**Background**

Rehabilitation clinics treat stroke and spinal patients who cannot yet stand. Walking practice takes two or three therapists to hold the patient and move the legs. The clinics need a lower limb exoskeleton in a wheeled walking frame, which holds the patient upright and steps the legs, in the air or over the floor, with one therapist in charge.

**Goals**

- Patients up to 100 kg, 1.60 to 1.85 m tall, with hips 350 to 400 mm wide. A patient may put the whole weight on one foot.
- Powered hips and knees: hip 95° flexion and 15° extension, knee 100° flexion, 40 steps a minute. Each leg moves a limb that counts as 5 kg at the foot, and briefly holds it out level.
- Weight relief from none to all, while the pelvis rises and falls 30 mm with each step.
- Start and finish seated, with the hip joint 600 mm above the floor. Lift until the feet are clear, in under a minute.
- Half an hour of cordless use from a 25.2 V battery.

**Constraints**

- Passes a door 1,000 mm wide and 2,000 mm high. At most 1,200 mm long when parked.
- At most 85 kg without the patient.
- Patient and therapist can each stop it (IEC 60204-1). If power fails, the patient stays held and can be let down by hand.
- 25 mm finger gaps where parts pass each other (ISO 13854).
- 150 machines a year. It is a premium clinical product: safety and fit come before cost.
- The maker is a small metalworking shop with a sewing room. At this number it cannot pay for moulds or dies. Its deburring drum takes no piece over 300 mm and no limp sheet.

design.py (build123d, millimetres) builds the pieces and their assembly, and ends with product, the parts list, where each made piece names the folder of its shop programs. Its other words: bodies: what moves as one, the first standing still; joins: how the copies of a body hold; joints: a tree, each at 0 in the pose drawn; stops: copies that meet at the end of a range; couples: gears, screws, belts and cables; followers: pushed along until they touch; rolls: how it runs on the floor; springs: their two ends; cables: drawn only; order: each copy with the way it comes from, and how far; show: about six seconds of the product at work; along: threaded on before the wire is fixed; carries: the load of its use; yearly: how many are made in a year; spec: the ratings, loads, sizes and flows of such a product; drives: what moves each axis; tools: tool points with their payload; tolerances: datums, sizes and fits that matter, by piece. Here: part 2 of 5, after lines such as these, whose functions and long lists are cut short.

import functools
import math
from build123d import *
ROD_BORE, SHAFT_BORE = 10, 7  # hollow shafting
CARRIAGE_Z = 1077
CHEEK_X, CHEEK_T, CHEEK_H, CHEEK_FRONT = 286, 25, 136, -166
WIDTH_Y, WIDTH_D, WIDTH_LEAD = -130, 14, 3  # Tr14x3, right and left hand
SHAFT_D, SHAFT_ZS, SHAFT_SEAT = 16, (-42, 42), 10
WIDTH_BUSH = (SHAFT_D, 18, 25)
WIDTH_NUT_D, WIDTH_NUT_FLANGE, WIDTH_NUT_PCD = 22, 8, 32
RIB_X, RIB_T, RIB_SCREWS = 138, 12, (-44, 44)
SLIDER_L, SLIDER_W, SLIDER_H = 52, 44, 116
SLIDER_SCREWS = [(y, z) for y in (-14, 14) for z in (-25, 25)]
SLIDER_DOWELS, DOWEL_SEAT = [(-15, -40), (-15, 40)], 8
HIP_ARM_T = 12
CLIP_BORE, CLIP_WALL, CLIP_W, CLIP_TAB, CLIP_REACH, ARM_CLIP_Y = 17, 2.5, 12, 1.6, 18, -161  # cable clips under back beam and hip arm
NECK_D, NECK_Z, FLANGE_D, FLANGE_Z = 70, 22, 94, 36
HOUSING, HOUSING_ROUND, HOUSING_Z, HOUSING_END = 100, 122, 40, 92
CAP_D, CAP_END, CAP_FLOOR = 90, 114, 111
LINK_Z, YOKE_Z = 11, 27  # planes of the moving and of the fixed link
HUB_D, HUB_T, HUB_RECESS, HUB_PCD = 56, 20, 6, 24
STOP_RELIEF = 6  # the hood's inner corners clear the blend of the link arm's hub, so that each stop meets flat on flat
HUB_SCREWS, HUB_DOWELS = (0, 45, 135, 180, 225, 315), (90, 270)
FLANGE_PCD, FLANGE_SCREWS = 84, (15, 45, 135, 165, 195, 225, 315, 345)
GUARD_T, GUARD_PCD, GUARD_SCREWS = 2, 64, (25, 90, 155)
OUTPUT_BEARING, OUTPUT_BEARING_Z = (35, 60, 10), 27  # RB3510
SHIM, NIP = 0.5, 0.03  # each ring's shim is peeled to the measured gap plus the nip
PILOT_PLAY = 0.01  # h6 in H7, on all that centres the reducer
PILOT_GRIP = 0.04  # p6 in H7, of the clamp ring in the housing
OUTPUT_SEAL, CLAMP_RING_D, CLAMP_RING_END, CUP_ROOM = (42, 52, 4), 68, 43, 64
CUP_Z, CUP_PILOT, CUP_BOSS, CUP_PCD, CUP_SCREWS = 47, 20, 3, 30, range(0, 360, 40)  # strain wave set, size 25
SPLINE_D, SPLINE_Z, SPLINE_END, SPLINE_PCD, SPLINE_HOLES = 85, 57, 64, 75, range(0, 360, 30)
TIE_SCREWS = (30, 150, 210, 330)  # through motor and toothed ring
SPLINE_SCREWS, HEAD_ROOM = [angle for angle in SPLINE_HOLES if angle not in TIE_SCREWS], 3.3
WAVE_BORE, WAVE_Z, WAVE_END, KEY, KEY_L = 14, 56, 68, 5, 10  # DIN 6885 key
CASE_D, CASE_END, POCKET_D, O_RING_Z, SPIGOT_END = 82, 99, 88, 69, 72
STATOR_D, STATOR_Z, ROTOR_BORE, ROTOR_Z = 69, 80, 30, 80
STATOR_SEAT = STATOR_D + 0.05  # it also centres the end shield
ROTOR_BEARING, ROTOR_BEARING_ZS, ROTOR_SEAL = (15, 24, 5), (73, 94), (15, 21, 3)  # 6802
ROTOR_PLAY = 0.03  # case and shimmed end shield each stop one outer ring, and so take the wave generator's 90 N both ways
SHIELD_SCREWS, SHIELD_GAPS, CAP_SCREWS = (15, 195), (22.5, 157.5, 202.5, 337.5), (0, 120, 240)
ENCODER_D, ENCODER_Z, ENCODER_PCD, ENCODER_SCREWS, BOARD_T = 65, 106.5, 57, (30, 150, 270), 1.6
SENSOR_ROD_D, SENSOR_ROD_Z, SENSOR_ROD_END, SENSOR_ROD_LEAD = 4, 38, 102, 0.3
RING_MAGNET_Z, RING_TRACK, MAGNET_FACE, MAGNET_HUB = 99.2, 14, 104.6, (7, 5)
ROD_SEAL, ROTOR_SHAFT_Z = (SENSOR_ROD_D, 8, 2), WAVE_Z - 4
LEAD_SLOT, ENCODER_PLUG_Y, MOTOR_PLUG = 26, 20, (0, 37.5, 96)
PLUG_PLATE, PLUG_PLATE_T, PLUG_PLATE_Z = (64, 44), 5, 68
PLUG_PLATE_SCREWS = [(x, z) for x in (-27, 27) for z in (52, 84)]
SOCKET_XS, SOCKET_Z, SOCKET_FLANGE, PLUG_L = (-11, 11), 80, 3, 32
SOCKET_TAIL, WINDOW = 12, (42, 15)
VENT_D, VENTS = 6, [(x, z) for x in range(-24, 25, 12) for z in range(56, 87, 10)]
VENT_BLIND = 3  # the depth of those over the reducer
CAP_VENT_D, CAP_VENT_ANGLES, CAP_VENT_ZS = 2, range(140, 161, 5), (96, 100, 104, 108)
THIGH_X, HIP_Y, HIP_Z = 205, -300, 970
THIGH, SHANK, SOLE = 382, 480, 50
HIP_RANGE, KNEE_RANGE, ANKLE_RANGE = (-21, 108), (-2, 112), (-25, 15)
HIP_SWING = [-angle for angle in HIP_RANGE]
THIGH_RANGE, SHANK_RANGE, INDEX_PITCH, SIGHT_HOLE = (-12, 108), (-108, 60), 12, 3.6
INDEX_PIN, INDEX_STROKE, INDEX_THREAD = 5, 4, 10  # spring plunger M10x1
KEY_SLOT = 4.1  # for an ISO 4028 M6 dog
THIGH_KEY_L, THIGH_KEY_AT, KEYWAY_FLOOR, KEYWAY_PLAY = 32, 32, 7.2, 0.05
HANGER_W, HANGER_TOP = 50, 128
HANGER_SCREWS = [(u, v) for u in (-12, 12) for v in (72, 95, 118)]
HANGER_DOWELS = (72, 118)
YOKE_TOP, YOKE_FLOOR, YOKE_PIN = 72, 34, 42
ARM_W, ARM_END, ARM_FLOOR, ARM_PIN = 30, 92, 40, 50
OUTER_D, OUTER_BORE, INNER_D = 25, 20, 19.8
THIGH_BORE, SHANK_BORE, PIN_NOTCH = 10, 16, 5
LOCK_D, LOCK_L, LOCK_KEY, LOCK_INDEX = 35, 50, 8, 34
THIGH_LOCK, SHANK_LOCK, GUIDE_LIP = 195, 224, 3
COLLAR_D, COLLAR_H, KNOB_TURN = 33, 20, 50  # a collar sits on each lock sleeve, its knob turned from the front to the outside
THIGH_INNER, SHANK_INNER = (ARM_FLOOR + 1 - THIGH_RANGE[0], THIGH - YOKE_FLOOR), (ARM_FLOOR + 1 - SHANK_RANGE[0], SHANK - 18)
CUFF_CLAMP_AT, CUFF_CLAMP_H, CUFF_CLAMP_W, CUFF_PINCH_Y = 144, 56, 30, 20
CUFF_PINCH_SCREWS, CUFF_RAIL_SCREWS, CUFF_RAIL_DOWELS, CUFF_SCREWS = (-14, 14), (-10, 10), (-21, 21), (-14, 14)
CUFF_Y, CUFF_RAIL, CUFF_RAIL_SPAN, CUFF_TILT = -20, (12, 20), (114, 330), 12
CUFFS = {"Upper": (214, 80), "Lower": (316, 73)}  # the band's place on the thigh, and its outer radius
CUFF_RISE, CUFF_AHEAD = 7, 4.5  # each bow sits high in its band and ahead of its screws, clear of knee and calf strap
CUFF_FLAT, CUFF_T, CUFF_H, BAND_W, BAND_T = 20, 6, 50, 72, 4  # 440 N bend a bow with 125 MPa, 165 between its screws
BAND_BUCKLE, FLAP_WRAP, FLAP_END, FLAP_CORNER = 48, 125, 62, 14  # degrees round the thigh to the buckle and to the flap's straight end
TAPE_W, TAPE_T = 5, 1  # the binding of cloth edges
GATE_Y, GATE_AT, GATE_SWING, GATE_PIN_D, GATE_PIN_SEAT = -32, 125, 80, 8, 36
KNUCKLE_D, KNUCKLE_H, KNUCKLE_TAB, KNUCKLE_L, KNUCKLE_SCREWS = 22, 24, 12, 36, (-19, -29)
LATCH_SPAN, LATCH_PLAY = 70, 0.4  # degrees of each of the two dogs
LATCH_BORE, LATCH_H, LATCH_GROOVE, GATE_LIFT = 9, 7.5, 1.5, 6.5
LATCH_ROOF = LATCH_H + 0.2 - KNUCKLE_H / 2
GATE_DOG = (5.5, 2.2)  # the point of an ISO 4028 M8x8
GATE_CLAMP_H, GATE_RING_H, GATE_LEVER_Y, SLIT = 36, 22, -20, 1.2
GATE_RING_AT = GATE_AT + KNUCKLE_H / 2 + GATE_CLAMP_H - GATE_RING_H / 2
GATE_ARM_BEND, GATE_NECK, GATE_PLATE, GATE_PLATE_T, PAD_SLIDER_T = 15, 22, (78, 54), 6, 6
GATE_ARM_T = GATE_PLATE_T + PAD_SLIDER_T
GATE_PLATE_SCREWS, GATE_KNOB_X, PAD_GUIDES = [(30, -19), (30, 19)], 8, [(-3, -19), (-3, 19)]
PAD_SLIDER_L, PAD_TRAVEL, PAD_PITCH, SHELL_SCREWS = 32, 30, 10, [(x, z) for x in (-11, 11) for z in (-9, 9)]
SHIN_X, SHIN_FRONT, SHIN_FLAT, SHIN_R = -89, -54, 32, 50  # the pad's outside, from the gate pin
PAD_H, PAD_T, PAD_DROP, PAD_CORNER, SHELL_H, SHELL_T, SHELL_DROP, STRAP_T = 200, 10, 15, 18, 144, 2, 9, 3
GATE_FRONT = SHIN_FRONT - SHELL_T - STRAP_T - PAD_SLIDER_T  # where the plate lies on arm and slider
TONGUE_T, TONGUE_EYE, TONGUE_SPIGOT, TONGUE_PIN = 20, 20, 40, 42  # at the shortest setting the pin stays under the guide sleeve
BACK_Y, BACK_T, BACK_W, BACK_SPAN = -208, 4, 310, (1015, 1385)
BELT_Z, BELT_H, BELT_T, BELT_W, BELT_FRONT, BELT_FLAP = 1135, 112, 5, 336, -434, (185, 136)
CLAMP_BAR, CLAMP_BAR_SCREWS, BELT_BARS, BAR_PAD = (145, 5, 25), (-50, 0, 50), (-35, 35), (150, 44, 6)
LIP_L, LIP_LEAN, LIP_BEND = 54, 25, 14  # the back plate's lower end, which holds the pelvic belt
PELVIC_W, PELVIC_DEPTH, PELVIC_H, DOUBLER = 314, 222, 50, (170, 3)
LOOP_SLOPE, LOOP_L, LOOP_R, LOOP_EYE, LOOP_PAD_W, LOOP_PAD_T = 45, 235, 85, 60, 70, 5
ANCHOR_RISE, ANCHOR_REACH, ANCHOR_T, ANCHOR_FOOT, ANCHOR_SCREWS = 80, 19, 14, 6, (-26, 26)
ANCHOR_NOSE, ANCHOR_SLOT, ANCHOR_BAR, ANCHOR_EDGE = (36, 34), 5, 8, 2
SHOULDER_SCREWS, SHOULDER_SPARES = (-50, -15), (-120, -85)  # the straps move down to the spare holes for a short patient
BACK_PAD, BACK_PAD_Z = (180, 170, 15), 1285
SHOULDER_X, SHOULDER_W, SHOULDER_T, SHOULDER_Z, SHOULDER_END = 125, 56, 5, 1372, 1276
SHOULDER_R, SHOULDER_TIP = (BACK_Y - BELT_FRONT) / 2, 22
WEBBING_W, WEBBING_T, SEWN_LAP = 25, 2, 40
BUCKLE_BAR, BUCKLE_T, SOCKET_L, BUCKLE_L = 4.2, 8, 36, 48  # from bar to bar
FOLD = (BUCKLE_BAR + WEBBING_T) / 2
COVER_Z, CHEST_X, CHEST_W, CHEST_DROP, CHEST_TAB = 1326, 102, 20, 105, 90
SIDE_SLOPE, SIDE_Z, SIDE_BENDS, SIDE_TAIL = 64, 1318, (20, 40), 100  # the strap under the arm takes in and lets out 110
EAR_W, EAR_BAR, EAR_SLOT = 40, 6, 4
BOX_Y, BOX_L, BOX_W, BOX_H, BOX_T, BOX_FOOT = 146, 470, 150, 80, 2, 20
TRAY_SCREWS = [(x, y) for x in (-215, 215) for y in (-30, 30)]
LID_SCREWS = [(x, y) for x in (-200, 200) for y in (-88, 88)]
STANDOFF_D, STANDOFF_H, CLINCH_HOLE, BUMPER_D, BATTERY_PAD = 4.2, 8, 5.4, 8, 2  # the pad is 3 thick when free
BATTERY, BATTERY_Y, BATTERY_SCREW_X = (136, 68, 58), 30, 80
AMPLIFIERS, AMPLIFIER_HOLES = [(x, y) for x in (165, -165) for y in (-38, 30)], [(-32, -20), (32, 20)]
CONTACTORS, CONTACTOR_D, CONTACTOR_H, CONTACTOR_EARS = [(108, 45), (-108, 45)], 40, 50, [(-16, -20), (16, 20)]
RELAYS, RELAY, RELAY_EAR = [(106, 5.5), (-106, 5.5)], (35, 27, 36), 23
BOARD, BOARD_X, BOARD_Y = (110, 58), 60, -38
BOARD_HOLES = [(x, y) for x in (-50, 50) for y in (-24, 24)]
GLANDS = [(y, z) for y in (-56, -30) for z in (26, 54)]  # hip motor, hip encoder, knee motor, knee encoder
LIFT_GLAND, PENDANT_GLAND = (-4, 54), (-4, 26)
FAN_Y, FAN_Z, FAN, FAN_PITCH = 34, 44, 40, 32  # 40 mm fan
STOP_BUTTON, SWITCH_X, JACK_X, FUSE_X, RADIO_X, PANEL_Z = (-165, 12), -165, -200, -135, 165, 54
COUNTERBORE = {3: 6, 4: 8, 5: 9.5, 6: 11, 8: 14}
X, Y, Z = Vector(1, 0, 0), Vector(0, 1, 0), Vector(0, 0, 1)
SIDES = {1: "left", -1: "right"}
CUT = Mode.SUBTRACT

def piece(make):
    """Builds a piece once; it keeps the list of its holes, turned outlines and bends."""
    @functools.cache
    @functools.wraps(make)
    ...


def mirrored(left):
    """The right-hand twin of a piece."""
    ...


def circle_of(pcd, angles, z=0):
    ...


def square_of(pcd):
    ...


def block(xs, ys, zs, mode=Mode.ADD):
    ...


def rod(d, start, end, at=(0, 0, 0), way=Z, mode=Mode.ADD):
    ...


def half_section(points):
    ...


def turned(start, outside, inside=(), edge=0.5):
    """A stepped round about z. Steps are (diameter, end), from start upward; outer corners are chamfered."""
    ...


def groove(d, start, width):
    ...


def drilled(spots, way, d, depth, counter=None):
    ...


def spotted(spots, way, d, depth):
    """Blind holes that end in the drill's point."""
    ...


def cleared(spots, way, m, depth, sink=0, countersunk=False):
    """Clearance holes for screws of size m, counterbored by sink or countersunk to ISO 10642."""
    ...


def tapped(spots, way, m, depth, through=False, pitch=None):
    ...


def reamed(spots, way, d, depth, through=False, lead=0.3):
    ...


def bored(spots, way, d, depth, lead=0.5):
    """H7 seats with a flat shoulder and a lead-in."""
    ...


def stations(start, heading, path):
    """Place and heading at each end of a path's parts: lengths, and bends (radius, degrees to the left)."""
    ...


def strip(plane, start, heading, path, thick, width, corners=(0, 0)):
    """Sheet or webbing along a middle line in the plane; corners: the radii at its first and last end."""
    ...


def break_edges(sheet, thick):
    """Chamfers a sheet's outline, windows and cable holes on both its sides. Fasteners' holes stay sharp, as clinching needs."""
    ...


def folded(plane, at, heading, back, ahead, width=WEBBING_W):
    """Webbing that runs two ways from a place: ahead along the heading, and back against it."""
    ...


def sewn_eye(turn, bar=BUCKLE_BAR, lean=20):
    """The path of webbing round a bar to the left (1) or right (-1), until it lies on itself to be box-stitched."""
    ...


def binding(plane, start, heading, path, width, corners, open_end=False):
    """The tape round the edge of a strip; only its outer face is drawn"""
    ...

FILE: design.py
@piece
def make_width_shaft():
    end = CHEEK_X + SHAFT_SEAT
    with BuildPart() as part:
        rod(SHAFT_D, -end, end, way=X)
        rod(SHAFT_BORE, -end, end, way=X, mode=CUT)
        for side in SIDES:
            tapped([(side * end, 0, 0)], X * -side, 8, 17)
    return part.part


@piece
def make_slider():
    with BuildPart() as part:
        with BuildSketch(Plane.YZ):
            RectangleRounded(SLIDER_W, SLIDER_H, 12)
        extrude(amount=-SLIDER_L)
        drilled([(0, 0, 0)], -X, WIDTH_NUT_D + 0.5, SLIDER_L)
        reamed([(0, 0, z) for z in SHAFT_ZS], -X, WIDTH_BUSH[1], SLIDER_L, through=True, lead=0.5)
        tapped([(0, y, z) for y, z in SLIDER_SCREWS], -X, 6, 15)
        reamed([(0, y, z) for y, z in SLIDER_DOWELS], -X, 5.98, DOWEL_SEAT)
    return part.part


@piece
def make_hip_arm():
    hip_y, hip_z = HIP_Y - WIDTH_Y, HIP_Z - CARRIAGE_Z
    front, low, high = hip_y - HANGER_W / 2 + 4, hip_z + HOUSING / 2 + PLUG_PLATE_T + 1, hip_z + HANGER_TOP
    with BuildPart() as part:
        with BuildSketch(Plane.YZ):
            Polygon((front, low), (-70, low), (-45, -SLIDER_H / 2), (SLIDER_W / 2, -SLIDER_H / 2), (SLIDER_W / 2, SLIDER_H / 2),
                    (-SLIDER_W / 2, SLIDER_H / 2), (-70, high), (front, high), align=None)
            fillet(vertices(), 9)
        extrude(amount=HIP_ARM_T)
        bored([(HIP_ARM_T, 0, 0)], -X, WIDTH_NUT_D + 0.05, HIP_ARM_T)
        drilled([(HIP_ARM_T, 0, z) for z in SHAFT_ZS], -X, SHAFT_D + 1, HIP_ARM_T)
        spots = SLIDER_SCREWS + [(hip_y + u, hip_z + v) for u, v in HANGER_SCREWS]
        cleared([(HIP_ARM_T, y, z) for y, z in spots], -X, 6, HIP_ARM_T)
        reamed([(0, y, z) for y, z in SLIDER_DOWELS], X, 6.02, HIP_ARM_T, through=True)
        reamed([(HIP_ARM_T, hip_y, hip_z + v) for v in HANGER_DOWELS], -X, 6.02, HIP_ARM_T, through=True)
        tapped([(HIP_ARM_T, y, z) for y, z in square_of(WIDTH_NUT_PCD)], -X, 4, HIP_ARM_T, through=True)
        tapped([(HIP_ARM_T / 2, ARM_CLIP_Y - WIDTH_Y, -SLIDER_H / 2)], Z, 5, 10)
    return part.part


# ================================================================ harness
def belt_screws():
    return [(x, z) for x in CLAMP_BAR_SCREWS for z in BELT_BARS]


def shoulder_screws(rows=SHOULDER_SCREWS):
    return [(side * SHOULDER_X, SHOULDER_Z - BELT_Z + z) for side in SIDES for z in rows]


def side_place(side):
    """The slanted plane of the strap under the arm, from the shoulder strap's tip; on the back plate."""
    return Pos(side * SHOULDER_X, BELT_FRONT - BACK_Y, SIDE_Z - BELT_Z) * Rot(0, 90 - side * (90 - SIDE_SLOPE), 0)


def side_run():
    """That strap's way: sewn lap, bend, tab, buckle, adjuster, and the bend toward the back."""
    return [SEWN_LAP, (SIDE_BENDS[0], 45), 16, BUCKLE_L, 6, (SIDE_BENDS[1], 45)]


def side_stations():
    return [(at.X, at.Y) for at, _ in stations((0, -WEBBING_T / 2), 0, side_run())]


def lip():
    """The middle of the lip's front face, on the back plate."""
    at, _ = stations((BACK_T / 2, BACK_SPAN[0] - BELT_Z), -90, [(LIP_BEND, LIP_LEAN), LIP_L / 2])[-1]
    return Pos(0, at.X, at.Y) * Rot(LIP_LEAN, 0, 0) * Pos(0, -BACK_T / 2, 0)


@piece
def make_back_plate():
    low, high = (z - BELT_Z for z in BACK_SPAN)
    with BuildPart() as part:
        strip(Plane.YZ, (BACK_T / 2, high), -90, [high - low, (LIP_BEND, LIP_LEAN), LIP_L], BACK_T, BACK_W, (12, 12))
        with BuildSketch(Plane.XZ):
            with Locations((0, BACK_PAD_Z - BELT_Z)), GridLocations(76, 0, 2, 1):
                RectangleRounded(56, 130, 20)
        extrude(amount=-BACK_T, mode=CUT)
        for side in SIDES:  # an ear with a slot for the strap under the arm
            face = Plane(side_place(side) * Pos(side_stations()[-1][0], BACK_Y - BELT_FRONT) * Rot(-90, 0, 0))
            with BuildSketch(face):
                with Locations((EAR_SLOT / 2 + EAR_BAR - 0.4, 0)):
                    RectangleRounded(110, EAR_W, 4, align=(Align.MAX, Align.CENTER))
                with Locations((-0.4, 0)):
                    SlotCenterToCenter(WEBBING_W, EAR_SLOT, rotation=90, mode=CUT)
            extrude(amount=BACK_T)
        cleared([(side * RIB_X, 0, CARRIAGE_Z - BELT_Z + z) for side in SIDES for z in RIB_SCREWS], Y, 6, BACK_T)
        cleared([(x, 0, z) for x, z in belt_screws() + shoulder_screws(SHOULDER_SCREWS + SHOULDER_SPARES)], Y, 5, BACK_T)
        cleared([lip().position + X * x for x in CLAMP_BAR_SCREWS], Y.rotate(Axis.X, LIP_LEAN), 5, BACK_T)
        break_edges(part.part, BACK_T)
    return part.part


@piece
def make_clamp_bar():
    with BuildPart() as part:
        Box(*CLAMP_BAR)
        cleared([(x, -CLAMP_BAR[1] / 2, 0) for x in CLAMP_BAR_SCREWS], Y, 5, CLAMP_BAR[1], countersunk=True)
    return part.part


@piece
def make_bar_pad():
    with BuildPart() as part:
        with BuildSketch(Plane.XZ):
            RectangleRounded(*BAR_PAD[:2], 8)
        extrude(amount=BAR_PAD[2])
    return part.part


@piece
def make_back_pad():
    with BuildPart() as part:
        with BuildSketch(Plane.XZ):
            RectangleRounded(*BACK_PAD[:2], 25)
        extrude(amount=BACK_PAD[2])
    return part.part


def belt_path(grow=0):
    """Round the trunk from the middle of the front, on the belt's middle line or further out."""
    half, deep, front, rear = (BELT_W - BELT_T) / 2, BACK_Y - BELT_FRONT - BELT_T, 62, 90
    side = [half - front - 0.5, (front + grow, 90), deep - front - rear, (rear + grow, 90)]
    return [*side, 2 * (half - rear), *side[::-1]]


@piece
def make_torso_belt():
    with BuildPart() as part:
        strip(Plane.XY, (0.5, BELT_FRONT - BACK_Y + BELT_T / 2), 0, belt_path(), BELT_T, BELT_H)
        drilled([(x, -BELT_T, z) for x, z in belt_screws()], Y, 8.2, BELT_T)
    return part.part


@piece
def make_belt_binding():
    """Round the belt's wing beside the flap."""
    flat, bend, *_ = belt_path((BELT_T + TAPE_T) / 2)
    start = BELT_FLAP[0] / 2 + 1
    with BuildPart() as part:
        binding(Plane.XY, (start, BELT_FRONT - BACK_Y - TAPE_T / 2), 0, [flat + 0.5 - start, bend], BELT_H, (14, 14))
    return part.part


@piece
def make_pelvic_belt():
    """It holds the pelvis back against the lip and carries no weight. Both ends go through the buckle's adjusters."""
    half, deep, front, rear = (PELVIC_W - WEBBING_T) / 2, PELVIC_DEPTH - WEBBING_T, 80, 45
    side = [60, (FOLD, -180), half - front - BUCKLE_L / 2, (front, 90), deep - front - rear, (rear, 90)]
    with BuildPart() as part:
        strip(Plane.XY, (BUCKLE_L / 2 + side[0], WEBBING_T / 2 - PELVIC_DEPTH - 2 * FOLD), 180, [*side, 2 * (half - rear), *side[::-1]], WEBBING_T, PELVIC_H)
        drilled([(x, -WEBBING_T, 0) for x in CLAMP_BAR_SCREWS], Y, 8.2, WEBBING_T)
    return part.part


@piece
def make_belt_doubler():
    with BuildPart() as part:
        with BuildSketch(Plane.XZ):
            RectangleRounded(DOUBLER[0], PELVIC_H, 4)
        extrude(amount=DOUBLER[1])
        drilled([(x, 0, 0) for x in CLAMP_BAR_SCREWS], -Y, 8.2, DOUBLER[1])
    return part.part


@piece
def make_loop_anchor():
    """On the hip hanger's inner face. The leg loop runs over the rounded bar under its slot."""
    bar = Pos(-ANCHOR_REACH, 0) * Rot(0, 0, LOOP_SLOPE)
    with BuildPart() as part:
        with BuildSketch(Plane.XZ):
            Rectangle(*ANCHOR_NOSE, align=(Align.MAX, Align.CENTER))
            with Locations(bar * Pos(-ANCHOR_BAR, 0)):
                Rectangle(ANCHOR_REACH, 4 * ANCHOR_REACH, align=(Align.MAX, Align.CENTER), mode=CUT)
            Rectangle(ANCHOR_FOOT, 2 * ANCHOR_SCREWS[1] + ANCHOR_T, align=(Align.MAX, Align.CENTER))
            fillet(vertices().filter_by_position(Axis.X, -ANCHOR_NOSE[0], -1), 3.2)
        extrude(amount=ANCHOR_T / 2, both=True)
        with BuildSketch(Plane.XZ):
            with Locations(bar * Pos(ANCHOR_SLOT / 2, 0)):
                SlotCenterToCenter(WEBBING_W, ANCHOR_SLOT, rotation=90)
        extrude(amount=ANCHOR_T, both=True, mode=CUT)
        fillet([edge for face in part.faces().filter_by(Axis.Y) for rim in face.inner_wires() for edge in rim.edges()], ANCHOR_EDGE)
        cleared([(0, 0, z) for z in ANCHOR_SCREWS], -X, 6, ANCHOR_FOOT)
    return part.part


def loop_legs():
    """From the anchor's bar to the round under the groin: the bend over the bar's edge, and the length of the straight."""
    radius, corner = ANCHOR_EDGE + WEBBING_T / 2, Vector(LOOP_L - LOOP_R - ANCHOR_EDGE, ANCHOR_T / 2 - ANCHOR_EDGE)
    angle = math.atan2(corner.Y, corner.X) + math.acos((LOOP_R - radius) / corner.length)
    return (radius, math.degrees(angle)), math.sqrt(corner.length ** 2 - (LOOP_R - radius) ** 2)


@piece
def make_leg_loop():
    """One length of webbing without a hole: from a sewn eye on the buckle through the anchor, under the groin, and through the adjuster."""
    (radius, angle), leg = loop_legs()
    flat = ANCHOR_T - 2 * ANCHOR_EDGE
    short = leg - LOOP_EYE - BUCKLE_L
    with BuildPart() as part:
        folded(Plane.XY, (WEBBING_T / 2, -flat / 2), 90,
               [(radius, -angle), leg, (LOOP_R, 2 * angle - 360), short, (FOLD, 180), short, (LOOP_R + 2 * FOLD, 60)],
               [flat, (radius, angle), LOOP_EYE, *sewn_eye(-1), SEWN_LAP])
    return part.part


@piece
def make_loop_pad():
    (_, angle), leg = loop_legs()
    radius, front = LOOP_R - (WEBBING_T + LOOP_PAD_T) / 2, leg - LOOP_EYE + 4  # it runs on under the buckle
    start = Vector(radius, -front).rotate(Axis.Z, angle) - X * (LOOP_L - LOOP_R)
    with BuildPart() as part:
        strip(Plane.XY, (start.X, start.Y), angle + 90, [front, (radius, 360 - 2 * angle), 24], LOOP_PAD_T, LOOP_PAD_W, (20, 20))
    return part.part


@piece
def make_belt_flap():
    with BuildPart() as part:
        with BuildSketch(Plane.XZ):
            RectangleRounded(*BELT_FLAP, 14)
        extrude(amount=BELT_T)
    return part.part


@piece
def make_shoulder_strap():
    with BuildPart() as part:
        strip(Plane.YZ, (-SHOULDER_T / 2, -70), 90, [70, (SHOULDER_R - SHOULDER_T / 2, 180), SHOULDER_Z - SHOULDER_END], SHOULDER_T, SHOULDER_W, (0, SHOULDER_TIP))
        drilled([(0, 0, z) for z in SHOULDER_SCREWS], -Y, 8.2, SHOULDER_T)
    return part.part


@piece
def make_shoulder_tab():
    """Doubled round the buckle's bar, with both ends sewn on the shoulder strap's tip."""
    lap, (radius, angle), tab, *_ = side_run()
    eye = sewn_eye(-1)
    back = stations((0, 0), 0, [tab, *eye])[-1][0]
    with BuildPart() as part:
        strip(Plane.XY, side_stations()[0], 0, [lap, (radius, angle), tab, *eye, back.X, (radius - back.Y, -angle), lap], WEBBING_T, WEBBING_W)
    return part.part


@piece
def make_shoulder_webbing():
    """From a sewn eye on the back plate's ear, under the arm and through the buckle's adjuster, to a free tail."""
    *_, short, (radius, angle) = side_run()
    at = side_stations()[-1]
    with BuildPart() as part:
        folded(Plane.XY, at, 90, [(radius, -angle), short, (FOLD, 180), short, (radius + 2 * FOLD, angle), SIDE_TAIL],
               [BACK_Y - BELT_FRONT + BACK_T / 2 - at[1], *sewn_eye(-1, math.hypot(EAR_BAR, BACK_T)), SEWN_LAP])
    return part.part


@piece
def make_shoulder_band():
    with BuildPart() as part:
        strip(Plane.YZ, (-WEBBING_T / 2, 0), 90, [SHOULDER_Z - COVER_Z, (SHOULDER_R + WEBBING_T / 2, -150)], WEBBING_T, WEBBING_W)
    return part.part


@piece
def make_strap_cover():
    """Sewn over the ends of band and chest strap."""
    with BuildPart() as part:
        strip(Plane.YZ, (-WEBBING_T - TAPE_T / 2, 0), 90, [SHOULDER_Z - COVER_Z, (SHOULDER_R + WEBBING_T + TAPE_T / 2, -12)], TAPE_T, SHOULDER_W)
    return part.part


@piece
def make_chest_strap():
    with BuildPart() as part:
        strip(Plane.YZ, (-WEBBING_T / 2, 0), -90, [CHEST_DROP, (FOLD, -180), SEWN_LAP], WEBBING_T, CHEST_W)
    return part.part


@piece
def make_chest_tab():
    with BuildPart() as part:
        strip(Plane.YZ, (-WEBBING_T / 2, 0), -90, [CHEST_TAB, *sewn_eye(-1), 1.5 * CHEST_W], WEBBING_T, CHEST_W)
    return part.part


# ================================================================ control box
def box_standoffs():
    """Where amplifiers, contactors, relays, boards and the battery strap are screwed down; four more carry the battery's bumpers."""
    return {"amplifier": [(x + u, y + v) for x, y in AMPLIFIERS for u, v in AMPLIFIER_HOLES],
            "contactor": [(x + u, y + v) for x, y in CONTACTORS for u, v in CONTACTOR_EARS],
            "relay": [(x - math.copysign(RELAY_EAR, x), y) for x, y in RELAYS],
            "board": [(side * BOARD_X + u, BOARD_Y + v) for side in SIDES for u, v in BOARD_HOLES],
            "battery": [(side * BATTERY_SCREW_X, BATTERY_Y) for side in SIDES],
            "stop": [(side * 30, BATTERY_Y + face * (BATTERY[1] + BUMPER_D - 0.6) / 2) for side in SIDES for face in (-1, 1)]}


def fan_holes():
    return [(u * FAN_PITCH / 2, v * FAN_PITCH / 2) for u in (-1, 1) for v in (-1, 1)]


@piece
def make_box_tray():
    bend, high = (1.5 * BOX_T, 90), BOX_H - BOX_T - 0.5
    wall = high - 2 * BOX_T
    with BuildPart() as part:
        strip(Plane.XZ, ((BOX_T - BOX_L) / 2, high), -90, [wall, bend, BOX_L - 4 * BOX_T, bend, wall], BOX_T, BOX_W - 2 * BOX_T - 1, (3, 3))
        cleared([(x, y, BOX_T) for x, y in TRAY_SCREWS], -Z, 4, BOX_T)
        drilled([(x, y, BOX_T) for spots in box_standoffs().values() for x, y in spots], -Z, STANDOFF_D, BOX_T)
        drilled([(BOX_L / 2, y, z) for y, z in GLANDS], -X, 12.3, BOX_T)
        drilled([(-BOX_L / 2, y, z) for y, z in GLANDS + [LIFT_GLAND, PENDANT_GLAND]], X, 12.3, BOX_T)
        cleared([(-BOX_L / 2, FAN_Y + u, FAN_Z + v) for u, v in fan_holes()], X, 3, BOX_T)
        with BuildSketch(Plane.YZ):  # air slots in both ends
            with Locations((FAN_Y, FAN_Z)), GridLocations(0, 7, 1, 5):
                SlotOverall(24, 4)
        extrude(amount=BOX_L, both=True, mode=CUT)
        break_edges(part.part, BOX_T)
    return part.part


@piece
def make_box_lid():
    radius = 1.5 * BOX_T
    side = [BOX_FOOT - BOX_T, (radius, 90), BOX_H - 4 * BOX_T, (radius, -90)]
    with BuildPart() as part:
        strip(Plane.YZ, (-BOX_W / 2 - BOX_FOOT, BOX_T / 2), 0, [*side, BOX_W - 4 * BOX_T, *side[::-1]], BOX_T, BOX_L, (4, 4))
        cleared([(x, y, BOX_T) for x, y in LID_SCREWS], -Z, 4, BOX_T)
        drilled([(*STOP_BUTTON, BOX_H)], -Z, 22.3, BOX_T)  # IEC 60947-5-1
        drilled([(x, BOX_W / 2, PANEL_Z) for x in (SWITCH_X, FUSE_X, JACK_X, RADIO_X)], -Y, 12.3, BOX_T)
        break_edges(part.part, BOX_T)
    return part.part


@piece
def make_battery_strap():
    radius, span = 1.5 * BOX_T, BATTERY[0] + 0.6 + BOX_T
    side = [14, (radius, 90), BATTERY[2] + BATTERY_PAD + BOX_T - STANDOFF_H - 2 * radius, (radius, -90)]
    with BuildPart() as part:
        strip(Plane.XZ, (-span / 2 - radius - 14, BOX_T / 2), 0, [*side, span - 2 * radius, *side[::-1]], BOX_T, 30, (3, 3))
        cleared([(side * BATTERY_SCREW_X, 0, BOX_T) for side in SIDES], -Z, 3, BOX_T)
    return part.part


def box_board():
    with BuildPart() as part:
        with BuildSketch():
            Rectangle(*BOARD)
            with Locations(BOARD_HOLES):
                Circle(1.6, mode=CUT)
        extrude(amount=BOARD_T)
    return part.part


@piece
def make_power_board():
    return box_board()


@piece
def make_control_board():
    return box_board()


# ================================================================ drive
def neck(swing):
    """Neck, flange and hood. The hood's ends stop the link arm at the two angles of swing, counted backward from straight."""
    rod(NECK_D, 0, FLANGE_Z)
    rod(FLANGE_D, FLANGE_Z, HOUSING_Z)
    with BuildSketch(mode=Mode.PRIVATE) as swept:
        Circle(HUB_D / 2 + 1)
        for k in range(5):
            with Locations(Rot(0, 0, swing[0] + (swing[1] - swing[0]) * k / 4)):
                Rectangle(ARM_W, NECK_D, align=(Align.CENTER, Align.MAX))
        fillet(swept.edges().filter_by(GeomType.LINE).vertices().sort_by_distance((0, 0))[:2], STOP_RELIEF)
    extrude(swept.sketch, NECK_Z, mode=CUT)


def neck_tab(wide, high, d=NECK_D, blend=8.5):
    """The outline of a tab that rises from the neck or its flange, blended into it."""
    with BuildSketch(mode=Mode.PRIVATE) as tab:
        Circle(d / 2)
        Rectangle(wide, high, align=(Align.CENTER, Align.MIN))
        fillet(tab.vertices().group_by(Axis.Y)[-2], blend)
        Circle(d / 2, mode=CUT)
        Rectangle(wide, high, align=(Align.CENTER, Align.MIN))
        Circle(HUB_D / 2 + 2, mode=CUT)
    return tab.sketch


def neck_bores(swing):
    tapped(circle_of(GUARD_PCD, [angle + sum(swing) / 2 for angle in GUARD_SCREWS]), Z, 3, 7)  # about the middle of the hood
    bored([(0, 0, HOUSING_Z)], -Z, OUTPUT_BEARING[1], HOUSING_Z - OUTPUT_BEARING_Z)
    bored([(0, 0, OUTPUT_BEARING_Z)], -Z, *OUTPUT_SEAL[1:])
    bored([(0, 0, OUTPUT_BEARING_Z - OUTPUT_SEAL[2])], -Z, OUTPUT_SEAL[0] + 4, 2, lead=0)
    cleared(circle_of(FLANGE_PCD, FLANGE_SCREWS, HOUSING_Z), -Z, 4, HOUSING_Z - FLANGE_Z)


@piece
def make_left_hip_hanger():
    with BuildPart() as part:
        neck(HIP_SWING)
        with BuildSketch(Plane.XY.offset(NECK_Z)):
            add(neck_tab(HANGER_W, HANGER_TOP))
            fillet(vertices().group_by(Axis.Y)[-1], 4)
        extrude(amount=FLANGE_Z - NECK_Z)
        neck_bores(HIP_SWING)
        spots = HANGER_SCREWS + [(0, ANCHOR_RISE + v) for v in ANCHOR_SCREWS]
        tapped([(u, v, FLANGE_Z) for u, v in spots], -Z, 6, FLANGE_Z - NECK_Z, through=True)
        reamed([(0, v, FLANGE_Z) for v in HANGER_DOWELS], -Z, 5.98, DOWEL_SEAT)
    return part.part


@piece
def make_right_hip_hanger():
    return mirrored(make_left_hip_hanger())


@piece
def make_left_knee_yoke():
    half = HOUSING_Z - YOKE_Z
    with BuildPart() as part:
        neck(KNEE_RANGE)
        with BuildSketch(Plane.XY.offset(YOKE_Z)):
            add(neck_tab(2 * half, HOUSING / 2))
        extrude(amount=half, both=True)
        with BuildSketch(Plane.XY.offset(FLANGE_Z)):
            add(neck_tab(2 * half, HOUSING / 2, FLANGE_D, 4.2))
        extrude(amount=HOUSING_Z - FLANGE_Z)
        rod(OUTER_D, HOUSING / 2, YOKE_TOP, (0, 0, YOKE_Z), Y)
        neck_bores(KNEE_RANGE)
        bored([(0, YOKE_TOP, YOKE_Z)], -Y, OUTER_BORE, YOKE_TOP - YOKE_FLOOR)
        reamed([(half, YOKE_PIN, YOKE_Z)], -X, 4, 2 * half, through=True, lead=0)
    return part.part


@piece
def make_right_knee_yoke():
    return mirrored(make_left_knee_yoke())

@piece
def make_joint_guard():
    """It shuts the gap between hood and link arm toward the patient."""
    with BuildPart() as part:
        rod(NECK_D, -GUARD_T, 0)
        cleared(circle_of(GUARD_PCD, GUARD_SCREWS), -Z, 3, GUARD_T)
    return part.part


@piece
def make_link_arm():
    web = HUB_T / 2 - HUB_RECESS
    with BuildPart() as part:
        with BuildSketch(Plane.YZ):
            Circle(HUB_D / 2)
            Rectangle(ARM_W, ARM_FLOOR - 3, align=(Align.CENTER, Align.MAX))
            fillet(vertices().group_by(Axis.Y)[1], 8.5)
        extrude(amount=HUB_T / 2, both=True)
        with BuildSketch(Plane.XY.offset(-ARM_END)):  # tube socket, and the post in front of it
            Rectangle(ARM_W, ARM_W)
            with Locations((0, GATE_Y)):
                Rectangle(16, 18)
            Rectangle(8, -GATE_Y, align=(Align.CENTER, Align.MAX))
            fillet([corner for end in (0, -1) for corner in vertices().group_by(Axis.Y)[end]], 4)
        extrude(amount=ARM_END - ARM_FLOOR + 3)
        root = Vector(0, -ARM_W / 2 - 3.2, 6.2 - ARM_FLOOR)  # blend of the post's web
        block((-4, 4), (root.Y, 0), (3 - ARM_FLOOR, root.Z))
        rod(6.4, -4, 4, root, X, CUT)
        for face in (-1, 1):
            bored([(face * HUB_T / 2, 0, 0)], X * -face, OUTPUT_BEARING[0] + 0.04, HUB_RECESS)
        cleared([(web, y, z) for y, z, _ in circle_of(HUB_PCD, HUB_SCREWS)], -X, 5, 2 * web)
        reamed([(web, y, z) for y, z, _ in circle_of(HUB_PCD, HUB_DOWELS)], -X, 5.03, 2 * web, through=True)
        bored([(0, 0, -ARM_END)], Z, OUTER_D + 0.1, ARM_END - ARM_FLOOR)
        reamed([(ARM_W / 2, 0, -ARM_PIN)], -X, 4, ARM_W, through=True)
        reamed([(0, GATE_Y, -ARM_END)], Z, GATE_PIN_D, GATE_PIN_SEAT)
    return part.part


@piece
def make_drive_housing():
    flat = HOUSING / 2
    with BuildPart() as part:
        with BuildSketch(Plane.XY.offset(HOUSING_Z)):
            Rectangle(HOUSING, HOUSING)
            Circle(HOUSING_ROUND / 2, mode=Mode.INTERSECT)
            fillet(vertices(), 8)
        extrude(amount=HOUSING_END - HOUSING_Z)
        bored([(0, 0, HOUSING_END)], -Z, POCKET_D, HOUSING_END - SPIGOT_END)
        bored([(0, 0, SPIGOT_END)], -Z, SPLINE_D, SPIGOT_END - SPLINE_Z, lead=1)
        bored([(0, 0, SPLINE_Z)], -Z, CUP_ROOM, SPLINE_Z - HOUSING_Z, lead=0)
        bored([(0, 0, HOUSING_Z)], Z, CLAMP_RING_D, CLAMP_RING_END - HOUSING_Z, lead=0.3)
        tapped(circle_of(SPLINE_PCD, SPLINE_HOLES, SPLINE_Z), -Z, 3, 10)
        tapped(circle_of(FLANGE_PCD, FLANGE_SCREWS, HOUSING_Z), Z, 4, 10)
        with BuildSketch(Plane.XZ.offset(-flat)):  # window under the plug plate
            with Locations((0, SOCKET_Z + 0.5)):
                RectangleRounded(*WINDOW, 4)
        extrude(amount=12, mode=CUT)
        tapped([(x, flat, z) for x, z in PLUG_PLATE_SCREWS], -Y, 3, 6)
        drilled([(x, -flat, z) for x, z in VENTS if z > SPIGOT_END], Y, VENT_D, 16)
        spotted([(x, -flat, z) for x, z in VENTS if z < SPIGOT_END], Y, VENT_D, VENT_BLIND)
    return part.part


@piece
def make_plug_plate():
    with BuildPart() as part:
        with BuildSketch(Plane.XZ):
            with Locations((0, PLUG_PLATE_Z)):
                RectangleRounded(*PLUG_PLATE, 4)
        extrude(amount=-PLUG_PLATE_T)
        cleared([(x, PLUG_PLATE_T, z) for x, z in PLUG_PLATE_SCREWS], -Y, 3, PLUG_PLATE_T)
        tapped([(x, PLUG_PLATE_T, SOCKET_Z) for x in SOCKET_XS], -Y, 12, PLUG_PLATE_T, through=True, pitch=1)  # M12x1 sockets
    return part.part


@piece
def make_clamp_ring():
    """Pressed into the housing, it centres that in the output bearing's seat."""
    with BuildPart() as part:
        turned(OUTPUT_BEARING_Z + OUTPUT_BEARING[2] + SHIM - NIP,
               [(OUTPUT_BEARING[1] - PILOT_PLAY, HOUSING_Z + 0.3), (CLAMP_RING_D - 1, CLAMP_RING_END), (CUP_ROOM + PILOT_GRIP, CUP_Z - 1)],
               [(OUTPUT_SEAL[1], CUP_Z - 1)], edge=0.3)
    return part.part


@piece
def make_seal_sleeve():
    with BuildPart() as part:
        turned(LINK_Z + HUB_T / 2 + SHIM - NIP, [(OUTPUT_SEAL[0], OUTPUT_BEARING_Z)], [(OUTPUT_BEARING[0] + 0.04, OUTPUT_BEARING_Z)])
    return part.part


@piece
def make_output_shaft():
    start, end = LINK_Z + HUB_T / 2 - HUB_RECESS, CUP_Z + CUP_BOSS
    with BuildPart() as part:
        turned(start, [(OUTPUT_BEARING[0] + 0.01, OUTPUT_BEARING_Z + OUTPUT_BEARING[2]), (40, CUP_Z), (CUP_PILOT - PILOT_PLAY, end)])
        tapped(circle_of(HUB_PCD, HUB_SCREWS, start), Z, 5, 9.5)
        reamed(circle_of(HUB_PCD, HUB_DOWELS, start), Z, 4.98, 8)
        tapped(circle_of(CUP_PCD, CUP_SCREWS, CUP_Z), -Z, 5, 8.2)
        reamed([(0, 0, end)], -Z, SENSOR_ROD_D + 0.03, end - SENSOR_ROD_Z)
    return part.part


@piece
def make_sensor_rod():
    with BuildPart() as part:
        turned(SENSOR_ROD_Z, [(SENSOR_ROD_D, SENSOR_ROD_END)], edge=SENSOR_ROD_LEAD)
    return part.part


@piece
def make_motor_case():
    seat = ROTOR_BEARING_ZS[0]
    boss = seat + ROTOR_BEARING[2]
    with BuildPart() as part:
        turned(SPLINE_END, [(SPLINE_D - PILOT_PLAY, SPIGOT_END), (CASE_D, CASE_END)],
               [(63, SPLINE_END + 1.5), (28, WAVE_END + 1), (ROTOR_SEAL[1], seat), (ROTOR_BEARING[1], boss),
                (STATOR_D - 2, STATOR_Z), (STATOR_SEAT, CASE_END)], edge=0.4)
        groove(SPLINE_D - 2.4, O_RING_Z - 1, 2)
        with BuildSketch(Plane.XY.offset(boss)):  # room for the winding
            Circle(STATOR_D / 2 - 1.5)
            Circle(15, mode=CUT)
        extrude(amount=-7, mode=CUT)
        block((-LEAD_SLOT / 2, LEAD_SLOT / 2), (25, CASE_D), (boss - 2, CASE_END), CUT)
        for spot in circle_of(SPLINE_PCD, SPLINE_SCREWS, SPLINE_END):  # room for the heads of the toothed ring's screws
            rod(COUNTERBORE[3], 0, HEAD_ROOM, spot, mode=CUT)
        cleared(circle_of(SPLINE_PCD, TIE_SCREWS, CASE_END), -Z, 3, CASE_END - SPLINE_END)
        tapped(circle_of(SPLINE_PCD, SHIELD_SCREWS, CASE_END), -Z, 3, 10)
    return part.part


@piece
def make_rotor_shaft():
    journal, (front, rear) = ROTOR_BEARING[0] + 0.005, ROTOR_BEARING_ZS  # k5
    end = RING_MAGNET_Z + 2  # the steel stops short of the joint's magnet
    with BuildPart() as part:
        turned(ROTOR_SHAFT_Z, [(WAVE_BORE - 0.02, WAVE_END), (journal, front + ROTOR_BEARING[2]), (17.5, ROTOR_Z - 1.2), (ROTOR_BORE + 3, ROTOR_Z),
                                (ROTOR_BORE - 0.05, rear - 1.5), (17.5, rear), (journal, RING_MAGNET_Z), (11.95, end)],
               [(SENSOR_ROD_D + 1, end)], edge=0.3)
        bored([(0, 0, ROTOR_SHAFT_Z)], Z, *ROD_SEAL[1:], lead=0.3)
        bored([(0, 0, end)], -Z, MAGNET_HUB[0] + 1, MAGNET_HUB[1], lead=0.3)
        groove(10, WAVE_Z - 1.25, 1.25)  # DIN 6799
        with BuildSketch(Plane.YZ.offset(WAVE_BORE / 2 - 3)):
            with Locations((0, (WAVE_Z + WAVE_END) / 2)):
                SlotOverall(KEY_L, KEY, rotation=90)
        extrude(amount=KEY, mode=CUT)
    return part.part


@piece
def make_end_shield():
    seat = ROTOR_BEARING_ZS[1]
    with BuildPart() as part:
        turned(seat - 0.5, [(30, CASE_END - 1.5), (STATOR_SEAT - PILOT_PLAY, CASE_END), (CASE_D, CAP_FLOOR)],
               [(ROTOR_BEARING[1] + 0.01, seat + ROTOR_BEARING[2] + SHIM + ROTOR_PLAY), (21, ENCODER_Z - 5), (50, ENCODER_Z), (ENCODER_D + 1, CAP_FLOOR)], edge=0.4)
        with BuildSketch(Plane.XY.offset(seat)):  # way for the leads
            with Locations((0, CASE_D / 2)):
                RectangleRounded(LEAD_SLOT, 42, 4)
        extrude(amount=CAP_FLOOR - seat, mode=CUT)
        with BuildSketch(Plane.XY.offset(ENCODER_Z)):  # gaps in the rim for the screw heads
            with Locations([Rot(0, 0, angle) * Pos(SPLINE_PCD / 2, 0) for angle in SHIELD_GAPS]):
                Rectangle(14, 18)
        extrude(amount=CAP_FLOOR - ENCODER_Z, mode=CUT)
        cleared(circle_of(SPLINE_PCD, SHIELD_SCREWS + TIE_SCREWS, ENCODER_Z), -Z, 3, ENCODER_Z - CASE_END)
        tapped(circle_of(SPLINE_PCD, range(0, 360, 60), CAP_FLOOR), -Z, 3, 6)
        tapped(circle_of(ENCODER_PCD, ENCODER_SCREWS, ENCODER_Z), -Z, 2.5, 5.5)
    return part.part


@piece
def make_drive_cap():
    with BuildPart() as part:
        turned(HOUSING_END - 3, [(POCKET_D - 0.1, HOUSING_END + 0.2), (CAP_D, CAP_END)],
               [(CASE_D + 3, CAP_FLOOR), (0, CAP_END - 0.6), (64, CAP_END)], edge=1.5)
        cleared(circle_of(SPLINE_PCD, CAP_SCREWS, CAP_END), -Z, 3, CAP_END - CAP_FLOOR, countersunk=True)
        for angle in CAP_VENT_ANGLES:
            drilled([circle_of(CAP_D, [angle], z)[0] for z in CAP_VENT_ZS], -X.rotate(Axis.Z, angle), CAP_VENT_D, 3)
    return part.part


# ================================================================ telescopic links
def knob_way(side):
    return (-Y).rotate(Axis.Z, side * KNOB_TURN)


def outer_tube(lock, screw_hole):
    end = lock + 2 * LOCK_L - GUIDE_LIP
    rod(OUTER_D, -end, -ARM_FLOOR)
    rod(OUTER_BORE, -end, -ARM_FLOOR, mode=CUT)
    reamed([(OUTER_D / 2, 0, -ARM_PIN)], -X, 4, OUTER_D, through=True, lead=0)
    drilled([(-OUTER_D / 2, 0, -lock - LOCK_KEY)], X, screw_hole, 4)
    reamed([(0, OUTER_D / 2, -lock - LOCK_INDEX)], -Y, INDEX_PIN + 0.03, 4, through=True, lead=0)
    for side in SIDES:
        drilled([knob_way(side) * (OUTER_D / 2) + Z * (COLLAR_H / 2 - lock)], -knob_way(side), 5.2, 4)


def tube_slot(ends, wide, floor, sides=SIDES):
    """A round-ended slot along a tube, from its floor outward."""
    for side in sides:
        with BuildSketch(Plane.YZ.offset(side * floor), mode=Mode.PRIVATE) as slot:
            with Locations((0, sum(ends) / 2)):
                SlotCenterToCenter(abs(ends[1] - ends[0]), wide, rotation=90)
        extrude(slot.sketch, side * OUTER_D, mode=CUT)


def keyway(travel=(0, 0)):
    """The two ends of a thigh key's seat, or with the travel those of its keyway, which are the telescope's stops."""
    return [end - THIGH_LOCK - THIGH_KEY_AT + way * (THIGH_KEY_L - KEY) / 2 for end, way in zip(travel, (-1, 1))]


@piece
def make_thigh_tube():
    with BuildPart() as part:
        outer_tube(THIGH_LOCK, KEY_SLOT)
        tube_slot(keyway(), KEY, KEYWAY_FLOOR)
    return part.part


@piece
def make_shank_tube():
    with BuildPart() as part:
        outer_tube(SHANK_LOCK, 6.1)
        for side in SIDES:
            drilled([(side * OUTER_D / 2, 0, -GATE_RING_AT)], X * -side, GATE_DOG[0] + 0.1, 4)
    return part.part


def key_slot(lock, travel):
    """The two ends of the slot in which the shank's key screw runs; they are the telescope's stops."""
    return [-lock - LOCK_KEY + end for end in travel]


def pin_notch(travel):
    """The two ends of the notch that clears the link arm's cross pin at the shortest setting."""
    return [travel[0] - ARM_FLOOR + PIN_NOTCH, travel[0] - ARM_PIN]


def index_holes(lock, travel):
    return [setting - lock - LOCK_INDEX for setting in range(travel[0], travel[1] + 1, INDEX_PITCH)]


def inner_tube(span, bore, lock, travel, pin, way):
    rod(INNER_D, -span[1], -span[0])
    rod(bore, -span[1], -span[0], mode=CUT)
    tube_slot(pin_notch(travel), PIN_NOTCH, 0)
    drilled([(0, OUTER_BORE / 2, z) for z in index_holes(lock, travel)], -Y, INDEX_PIN + 0.1, (OUTER_BORE - bore) / 2 + 2)
    reamed([Z * -pin - way * (OUTER_BORE / 2)], way, 4, OUTER_BORE, through=True, lead=0)


@piece
def make_thigh_inner_tube():
    with BuildPart() as part:
        inner_tube(THIGH_INNER, THIGH_BORE, THIGH_LOCK, THIGH_RANGE, THIGH - YOKE_PIN, -Y)
        tube_slot(keyway(THIGH_RANGE), KEY + KEYWAY_PLAY, KEYWAY_FLOOR)  # blind, so that the section stays closed
        marks = [z - 6 * INDEX_PITCH for z in index_holes(THIGH_LOCK, THIGH_RANGE)[1:]]
        spotted([(0, -OUTER_BORE / 2, z) for z in marks], Y, 1, 0.4)  # one more comes out at each setting
    return part.part


@piece
def make_shank_inner_tube():
    with BuildPart() as part:
        inner_tube(SHANK_INNER, SHANK_BORE, SHANK_LOCK, SHANK_RANGE, SHANK - TONGUE_PIN, X)
        tube_slot(key_slot(SHANK_LOCK, SHANK_RANGE), KEY_SLOT, 0, [-1])
        drilled([(0, -OUTER_BORE / 2, z) for z in index_holes(SHANK_LOCK, SHANK_RANGE)], Y, SIGHT_HOLE, 4)  # the setting is counted by these
    return part.part


@piece
def make_lock_sleeve():
    with BuildPart() as part:
        turned(-LOCK_L, [(LOCK_D, 0)], [(OUTER_D + 0.1, 0)], edge=0.8)
        tapped([(-LOCK_D / 2, 0, -LOCK_KEY)], X, 6, 6, through=True)
        tapped([(0, LOCK_D / 2, -LOCK_INDEX)], -Y, INDEX_THREAD, 7, through=True, pitch=1)
    return part.part


@piece
def make_pinch_collar():
    with BuildPart() as part:
        turned(0, [(COLLAR_D, COLLAR_H)], [(OUTER_D + 0.1, COLLAR_H)], edge=0.8)
        tapped([(0, -COLLAR_D / 2, COLLAR_H / 2)], Y, 5, 5, through=True)
    return part.part


@piece
def make_guide_sleeve():
    with BuildPart() as part:
        turned(-LOCK_L, [(LOCK_D, 0)], [(OUTER_BORE, GUIDE_LIP - LOCK_L), (OUTER_D + 0.1, 0)], edge=0.8)
    return part.part


# ================================================================ thigh cuffs
@piece
def make_cuff_clamp():
    half = CUFF_CLAMP_W / 2
    with BuildPart() as part:
        with BuildSketch():
            RectangleRounded(CUFF_CLAMP_W, 56, 3)
        extrude(amount=CUFF_CLAMP_H / 2, both=True)
        bored([(0, 0, CUFF_CLAMP_H / 2)], -Z, OUTER_D, CUFF_CLAMP_H)
        block((-SLIT / 2, SLIT / 2), (0, 30), (-CUFF_CLAMP_H, CUFF_CLAMP_H), CUT)
        cleared([(half, CUFF_PINCH_Y, z) for z in CUFF_PINCH_SCREWS], -X, 6, half, sink=6)
        tapped([(-half, CUFF_PINCH_Y, z) for z in CUFF_PINCH_SCREWS], X, 6, half, through=True)
        tapped([(-half, CUFF_Y, z) for z in CUFF_RAIL_SCREWS], X, 6, 15)
        reamed([(-half, CUFF_Y, z) for z in CUFF_RAIL_DOWELS], X, 4.98, DOWEL_SEAT)
    return part.part


@piece
def make_cuff_rail():
    thick, wide = CUFF_RAIL
    with BuildPart() as part:
        block((-thick / 2, thick / 2), (-wide / 2, wide / 2), [-s for s in CUFF_RAIL_SPAN])
        cleared([(-thick / 2, 0, z - CUFF_CLAMP_AT) for z in CUFF_RAIL_SCREWS], X, 6, thick)
        reamed([(-thick / 2, 0, z - CUFF_CLAMP_AT) for z in CUFF_RAIL_DOWELS], X, 5.03, thick, through=True)
        tapped([Vector(-thick / 2, 0, z).rotate(Axis.X, CUFF_TILT) + Z * (CUFF_RISE - at) for at, _ in CUFFS.values() for z in CUFF_SCREWS],
               X, 6, thick, through=True)
    return part.part


def cuff_shell(radius):
    """The stiff bow behind the thigh. Like the band, it is drawn about its seat on the rail."""
    with BuildPart() as part:
        strip(Plane.XY, (-CUFF_T / 2, -CUFF_FLAT / 2), 90, [CUFF_FLAT, (radius + CUFF_T / 2, 120)], CUFF_T, CUFF_H, (4, 8))
        cleared([(0, CUFF_AHEAD, z) for z in CUFF_SCREWS], -X, 6, CUFF_T)
    return part.part


def thigh_band(radius):
    middle = radius - BAND_T / 2
    path = [CUFF_FLAT / 2 - 0.5, (middle, 180), CUFF_FLAT, (middle, 180), CUFF_FLAT / 2 - 0.5]
    with BuildPart() as part:
        strip(Plane.XY, (-CUFF_T - radius - middle, -0.5), -90, path, BAND_T, BAND_W - 4)
        drilled([(-CUFF_T, CUFF_AHEAD, z + side * CUFF_RISE) for z in CUFF_SCREWS for side in SIDES], -X, 10.8, BAND_T)  # for either leg's screw heads
    return part.part


def band_flap(radius):
    """The hook-and-loop end that closes a band over the front of the thigh."""
    middle = radius + STRAP_T / 2
    start, path = (-CUFF_T - radius - middle, CUFF_FLAT / 2), [CUFF_FLAT, (middle, FLAP_WRAP), FLAP_END]
    at, way = stations(start, -90, path)[-2]
    with BuildPart() as part:
        strip(Plane.XY, start, -90, path, STRAP_T, BAND_W, (0, FLAP_CORNER))
        rod(1.5, TAPE_W - BAND_W / 2, BAND_W / 2 - TAPE_W, at + way * 2 + way.cross(Z) * (STRAP_T / 2 + 0.5), mode=CUT)  # the hook tape's seam
    return part.part


def flap_binding(radius):
    middle, first = radius + STRAP_T + TAPE_T / 2, BAND_BUCKLE + 4
    at, _ = stations((-CUFF_T - radius - middle, -CUFF_FLAT / 2), -90, [(middle, first)])[-1]
    with BuildPart() as part:
        binding(Plane.XY, (at.X, at.Y), first - 90, [(middle, FLAP_WRAP - first), FLAP_END], BAND_W, (0, FLAP_CORNER))
    return part.part


@piece
def make_upper_cuff():
    return cuff_shell(CUFFS["Upper"][1])


@piece
def make_lower_cuff():
    return cuff_shell(CUFFS["Lower"][1])


@piece
def make_upper_band():
    return thigh_band(CUFFS["Upper"][1])


@piece
def make_lower_band():
    return thigh_band(CUFFS["Lower"][1])


@piece
def make_upper_band_flap():
    return band_flap(CUFFS["Upper"][1])


@piece
def make_lower_band_flap():
    return band_flap(CUFFS["Lower"][1])


@piece
def make_upper_binding():
    return flap_binding(CUFFS["Upper"][1])


@piece
def make_lower_binding():
    return flap_binding(CUFFS["Lower"][1])


# ================================================================ shin gate, about its pin
@piece
def make_gate_pin():
    with BuildPart() as part:
        rod(GATE_PIN_D - 0.05, -KNUCKLE_H / 2 - GATE_CLAMP_H, GATE_AT - ARM_END + GATE_PIN_SEAT - GATE_LIFT)
        reamed([(GATE_PIN_D / 2, 0, 0)], -X, 3, GATE_PIN_D, through=True, lead=0)
    return part.part


def latch_sectors(first, last, low, high, outer=KNUCKLE_D, mode=Mode.ADD):
    """Two opposite sectors of the ring round the gate pin, between two angles."""
    section = half_section([(LATCH_BORE / 2, low), (outer / 2, low), (outer / 2, high), (LATCH_BORE / 2, high)])
    for turn in (0, 180):
        revolve(Rot(0, 0, first + turn) * section, Axis.Z, last - first, mode=mode)


@piece
def make_left_gate_clamp():
    half, lever = KNUCKLE_D / 2, (GATE_LEVER_Y - GATE_Y, GATE_RING_H / 2)
    with BuildPart() as part:
        with BuildSketch():
            with Locations((0, -GATE_Y)):
                Circle(LOCK_D / 2)
            Rectangle(KNUCKLE_D, -GATE_Y, align=(Align.CENTER, Align.MIN))
            fillet(vertices().group_by(Axis.Y)[1], 6.5)
        extrude(amount=GATE_RING_H)
        rod(KNUCKLE_D, 0, GATE_CLAMP_H)
        bored([(0, -GATE_Y, GATE_RING_H)], -Z, OUTER_D, GATE_RING_H)
        reamed([(0, 0, GATE_CLAMP_H)], -Z, GATE_PIN_D, GATE_CLAMP_H, through=True, lead=0)
        latch_sectors(-LATCH_SPAN / 2, LATCH_SPAN / 2, GATE_CLAMP_H, GATE_CLAMP_H + LATCH_H)
        for side in SIDES:
            tapped([(side * LOCK_D / 2, -GATE_Y, GATE_RING_H / 2)], X * -side, 8, 6, through=True)
        block((-SLIT / 2, SLIT / 2), (-KNUCKLE_D, -GATE_Y), (0, GATE_CLAMP_H), CUT)
        cleared([(half, *lever)], -X, 5, half)
        tapped([(-half, *lever)], X, 5, half, through=True)
    return part.part


@piece
def make_right_gate_clamp():
    return mirrored(make_left_gate_clamp())


@piece
def make_left_knuckle():
    foot, flank = -KNUCKLE_H / 2, LATCH_SPAN / 2 + LATCH_PLAY
    with BuildPart() as part:
        with BuildSketch(Plane.XY.offset(foot + LATCH_GROOVE)):
            Circle(KNUCKLE_D / 2)
            Rectangle(KNUCKLE_TAB, KNUCKLE_L, align=(Align.CENTER, Align.MAX))
            fillet(vertices().group_by(Axis.Y)[1], 4.2)
        extrude(amount=KNUCKLE_H - LATCH_GROOVE)
        latch_sectors(flank, 180 - GATE_SWING - flank, foot, foot + LATCH_GROOVE)  # the stops of its swing
        latch_sectors(-flank, flank, foot, LATCH_ROOF, KNUCKLE_D + 2, CUT)  # shut, it drops over the clamp's dogs
        rod(LATCH_BORE, foot, LATCH_ROOF, mode=CUT)
        reamed([(0, 0, -foot)], -Z, GATE_PIN_D, -foot - LATCH_ROOF, through=True)
        reamed([(KNUCKLE_D / 2, 0, 0)], -X, 2.98, KNUCKLE_D, through=True, lead=0)
        cleared([(KNUCKLE_TAB / 2, y, 0) for y in KNUCKLE_SCREWS], -X, 5, KNUCKLE_TAB)
    return part.part


@piece
def make_right_knuckle():
    return mirrored(make_left_knuckle())


@piece
def make_gate_arm():
    root, start, radius = -(KNUCKLE_TAB + GATE_ARM_T) / 2, -13, GATE_ARM_BEND + GATE_ARM_T / 2
    (long, high), tip = GATE_PLATE, SHIN_X + PAD_SLIDER_L / 2 + 1
    shoulder = SHIN_X + long / 2 + 0.1
    edge = [(tip, high / 2), (shoulder + 2, high / 2), (shoulder + 2 + (high - GATE_NECK) / 2, GATE_NECK / 2), (0, GATE_NECK / 2)]
    with BuildPart() as part:
        strip(Plane.XY, (root, start), -90, [start - GATE_FRONT - radius, (radius, -90), root - radius - tip], GATE_ARM_T, high)
        with BuildSketch(Plane.XZ):  # it narrows toward the knuckle
            Polygon(*[(x, -z) for x, z in edge], *edge[::-1], align=None)
            fillet([corner for k in (0, 2) for corner in vertices().group_by(Axis.X)[k]], 5)
        extrude(amount=GATE_PLATE_T - GATE_FRONT, mode=Mode.INTERSECT)
        block((tip, shoulder), (GATE_FRONT - GATE_PLATE_T, GATE_FRONT), (-high, high), CUT)
        tapped([(-KNUCKLE_TAB / 2, y, 0) for y in KNUCKLE_SCREWS], -X, 5, GATE_ARM_T, through=True)
        tapped([(SHIN_X + x, GATE_FRONT, z) for x, z in GATE_PLATE_SCREWS], Y, 5, PAD_SLIDER_T, through=True)
    return part.part


@piece
def make_gate_plate():
    with BuildPart() as part:
        with BuildSketch(Plane.XZ):
            Rectangle(*GATE_PLATE)
            fillet(vertices().group_by(Axis.X)[0], 5)
            with Locations([(x - PAD_TRAVEL / 2, z) for x, z in PAD_GUIDES]):
                SlotOverall(PAD_TRAVEL + 4.1, 4.2, mode=CUT)
        extrude(amount=GATE_PLATE_T)
        cleared([(GATE_KNOB_X - setting, 0, 0) for setting in range(0, PAD_TRAVEL + 1, PAD_PITCH)], -Y, 4, GATE_PLATE_T)
        cleared([(x, 0, z) for x, z in GATE_PLATE_SCREWS], -Y, 5, GATE_PLATE_T)
    return part.part


@piece
def make_pad_slider():
    with BuildPart() as part:
        with BuildSketch(Plane.XZ):
            RectangleRounded(PAD_SLIDER_L, GATE_PLATE[1], 5)
        extrude(amount=-PAD_SLIDER_T)
        tapped([(x, 0, z) for x, z in PAD_GUIDES + SHELL_SCREWS], Y, 3, PAD_SLIDER_T, through=True)
        tapped([(GATE_KNOB_X, 0, 0)], Y, 4, PAD_SLIDER_T, through=True)
    return part.part


def pad_path(radius):
    wing = 20
    return Plane.XY.offset(-PAD_DROP), (-SHIN_FLAT / 2 - radius, SHIN_R + wing), -90, [wing, (radius, 90), SHIN_FLAT, (radius, 90), wing]


@piece
def make_shin_pad():
    with BuildPart() as part:
        strip(*pad_path(SHIN_R - PAD_T / 2), PAD_T, PAD_H, (PAD_CORNER, PAD_CORNER))
    return part.part


@piece
def make_pad_binding():
    """Round one half of the pad."""
    *start, (wing, bend, flat, *_) = pad_path(SHIN_R + TAPE_T / 2)
    with BuildPart() as part:
        binding(*start, [wing, bend, flat / 2], PAD_H, (PAD_CORNER, 0), open_end=True)
    return part.part


@piece
def make_shin_shell():
    bend = (SHIN_R + SHELL_T / 2, 66)
    tip = stations((SHIN_FLAT / 2, -SHELL_T / 2), 0, [bend])[-1][0]
    with BuildPart() as part:
        strip(Plane.XY.offset(-SHELL_DROP), (-tip.X, tip.Y), -bend[1], [bend, SHIN_FLAT, bend], SHELL_T, SHELL_H, (16, 16))
        cleared([(x, 0, z) for x, z in SHELL_SCREWS], -Y, 3, SHELL_T)
    return part.part
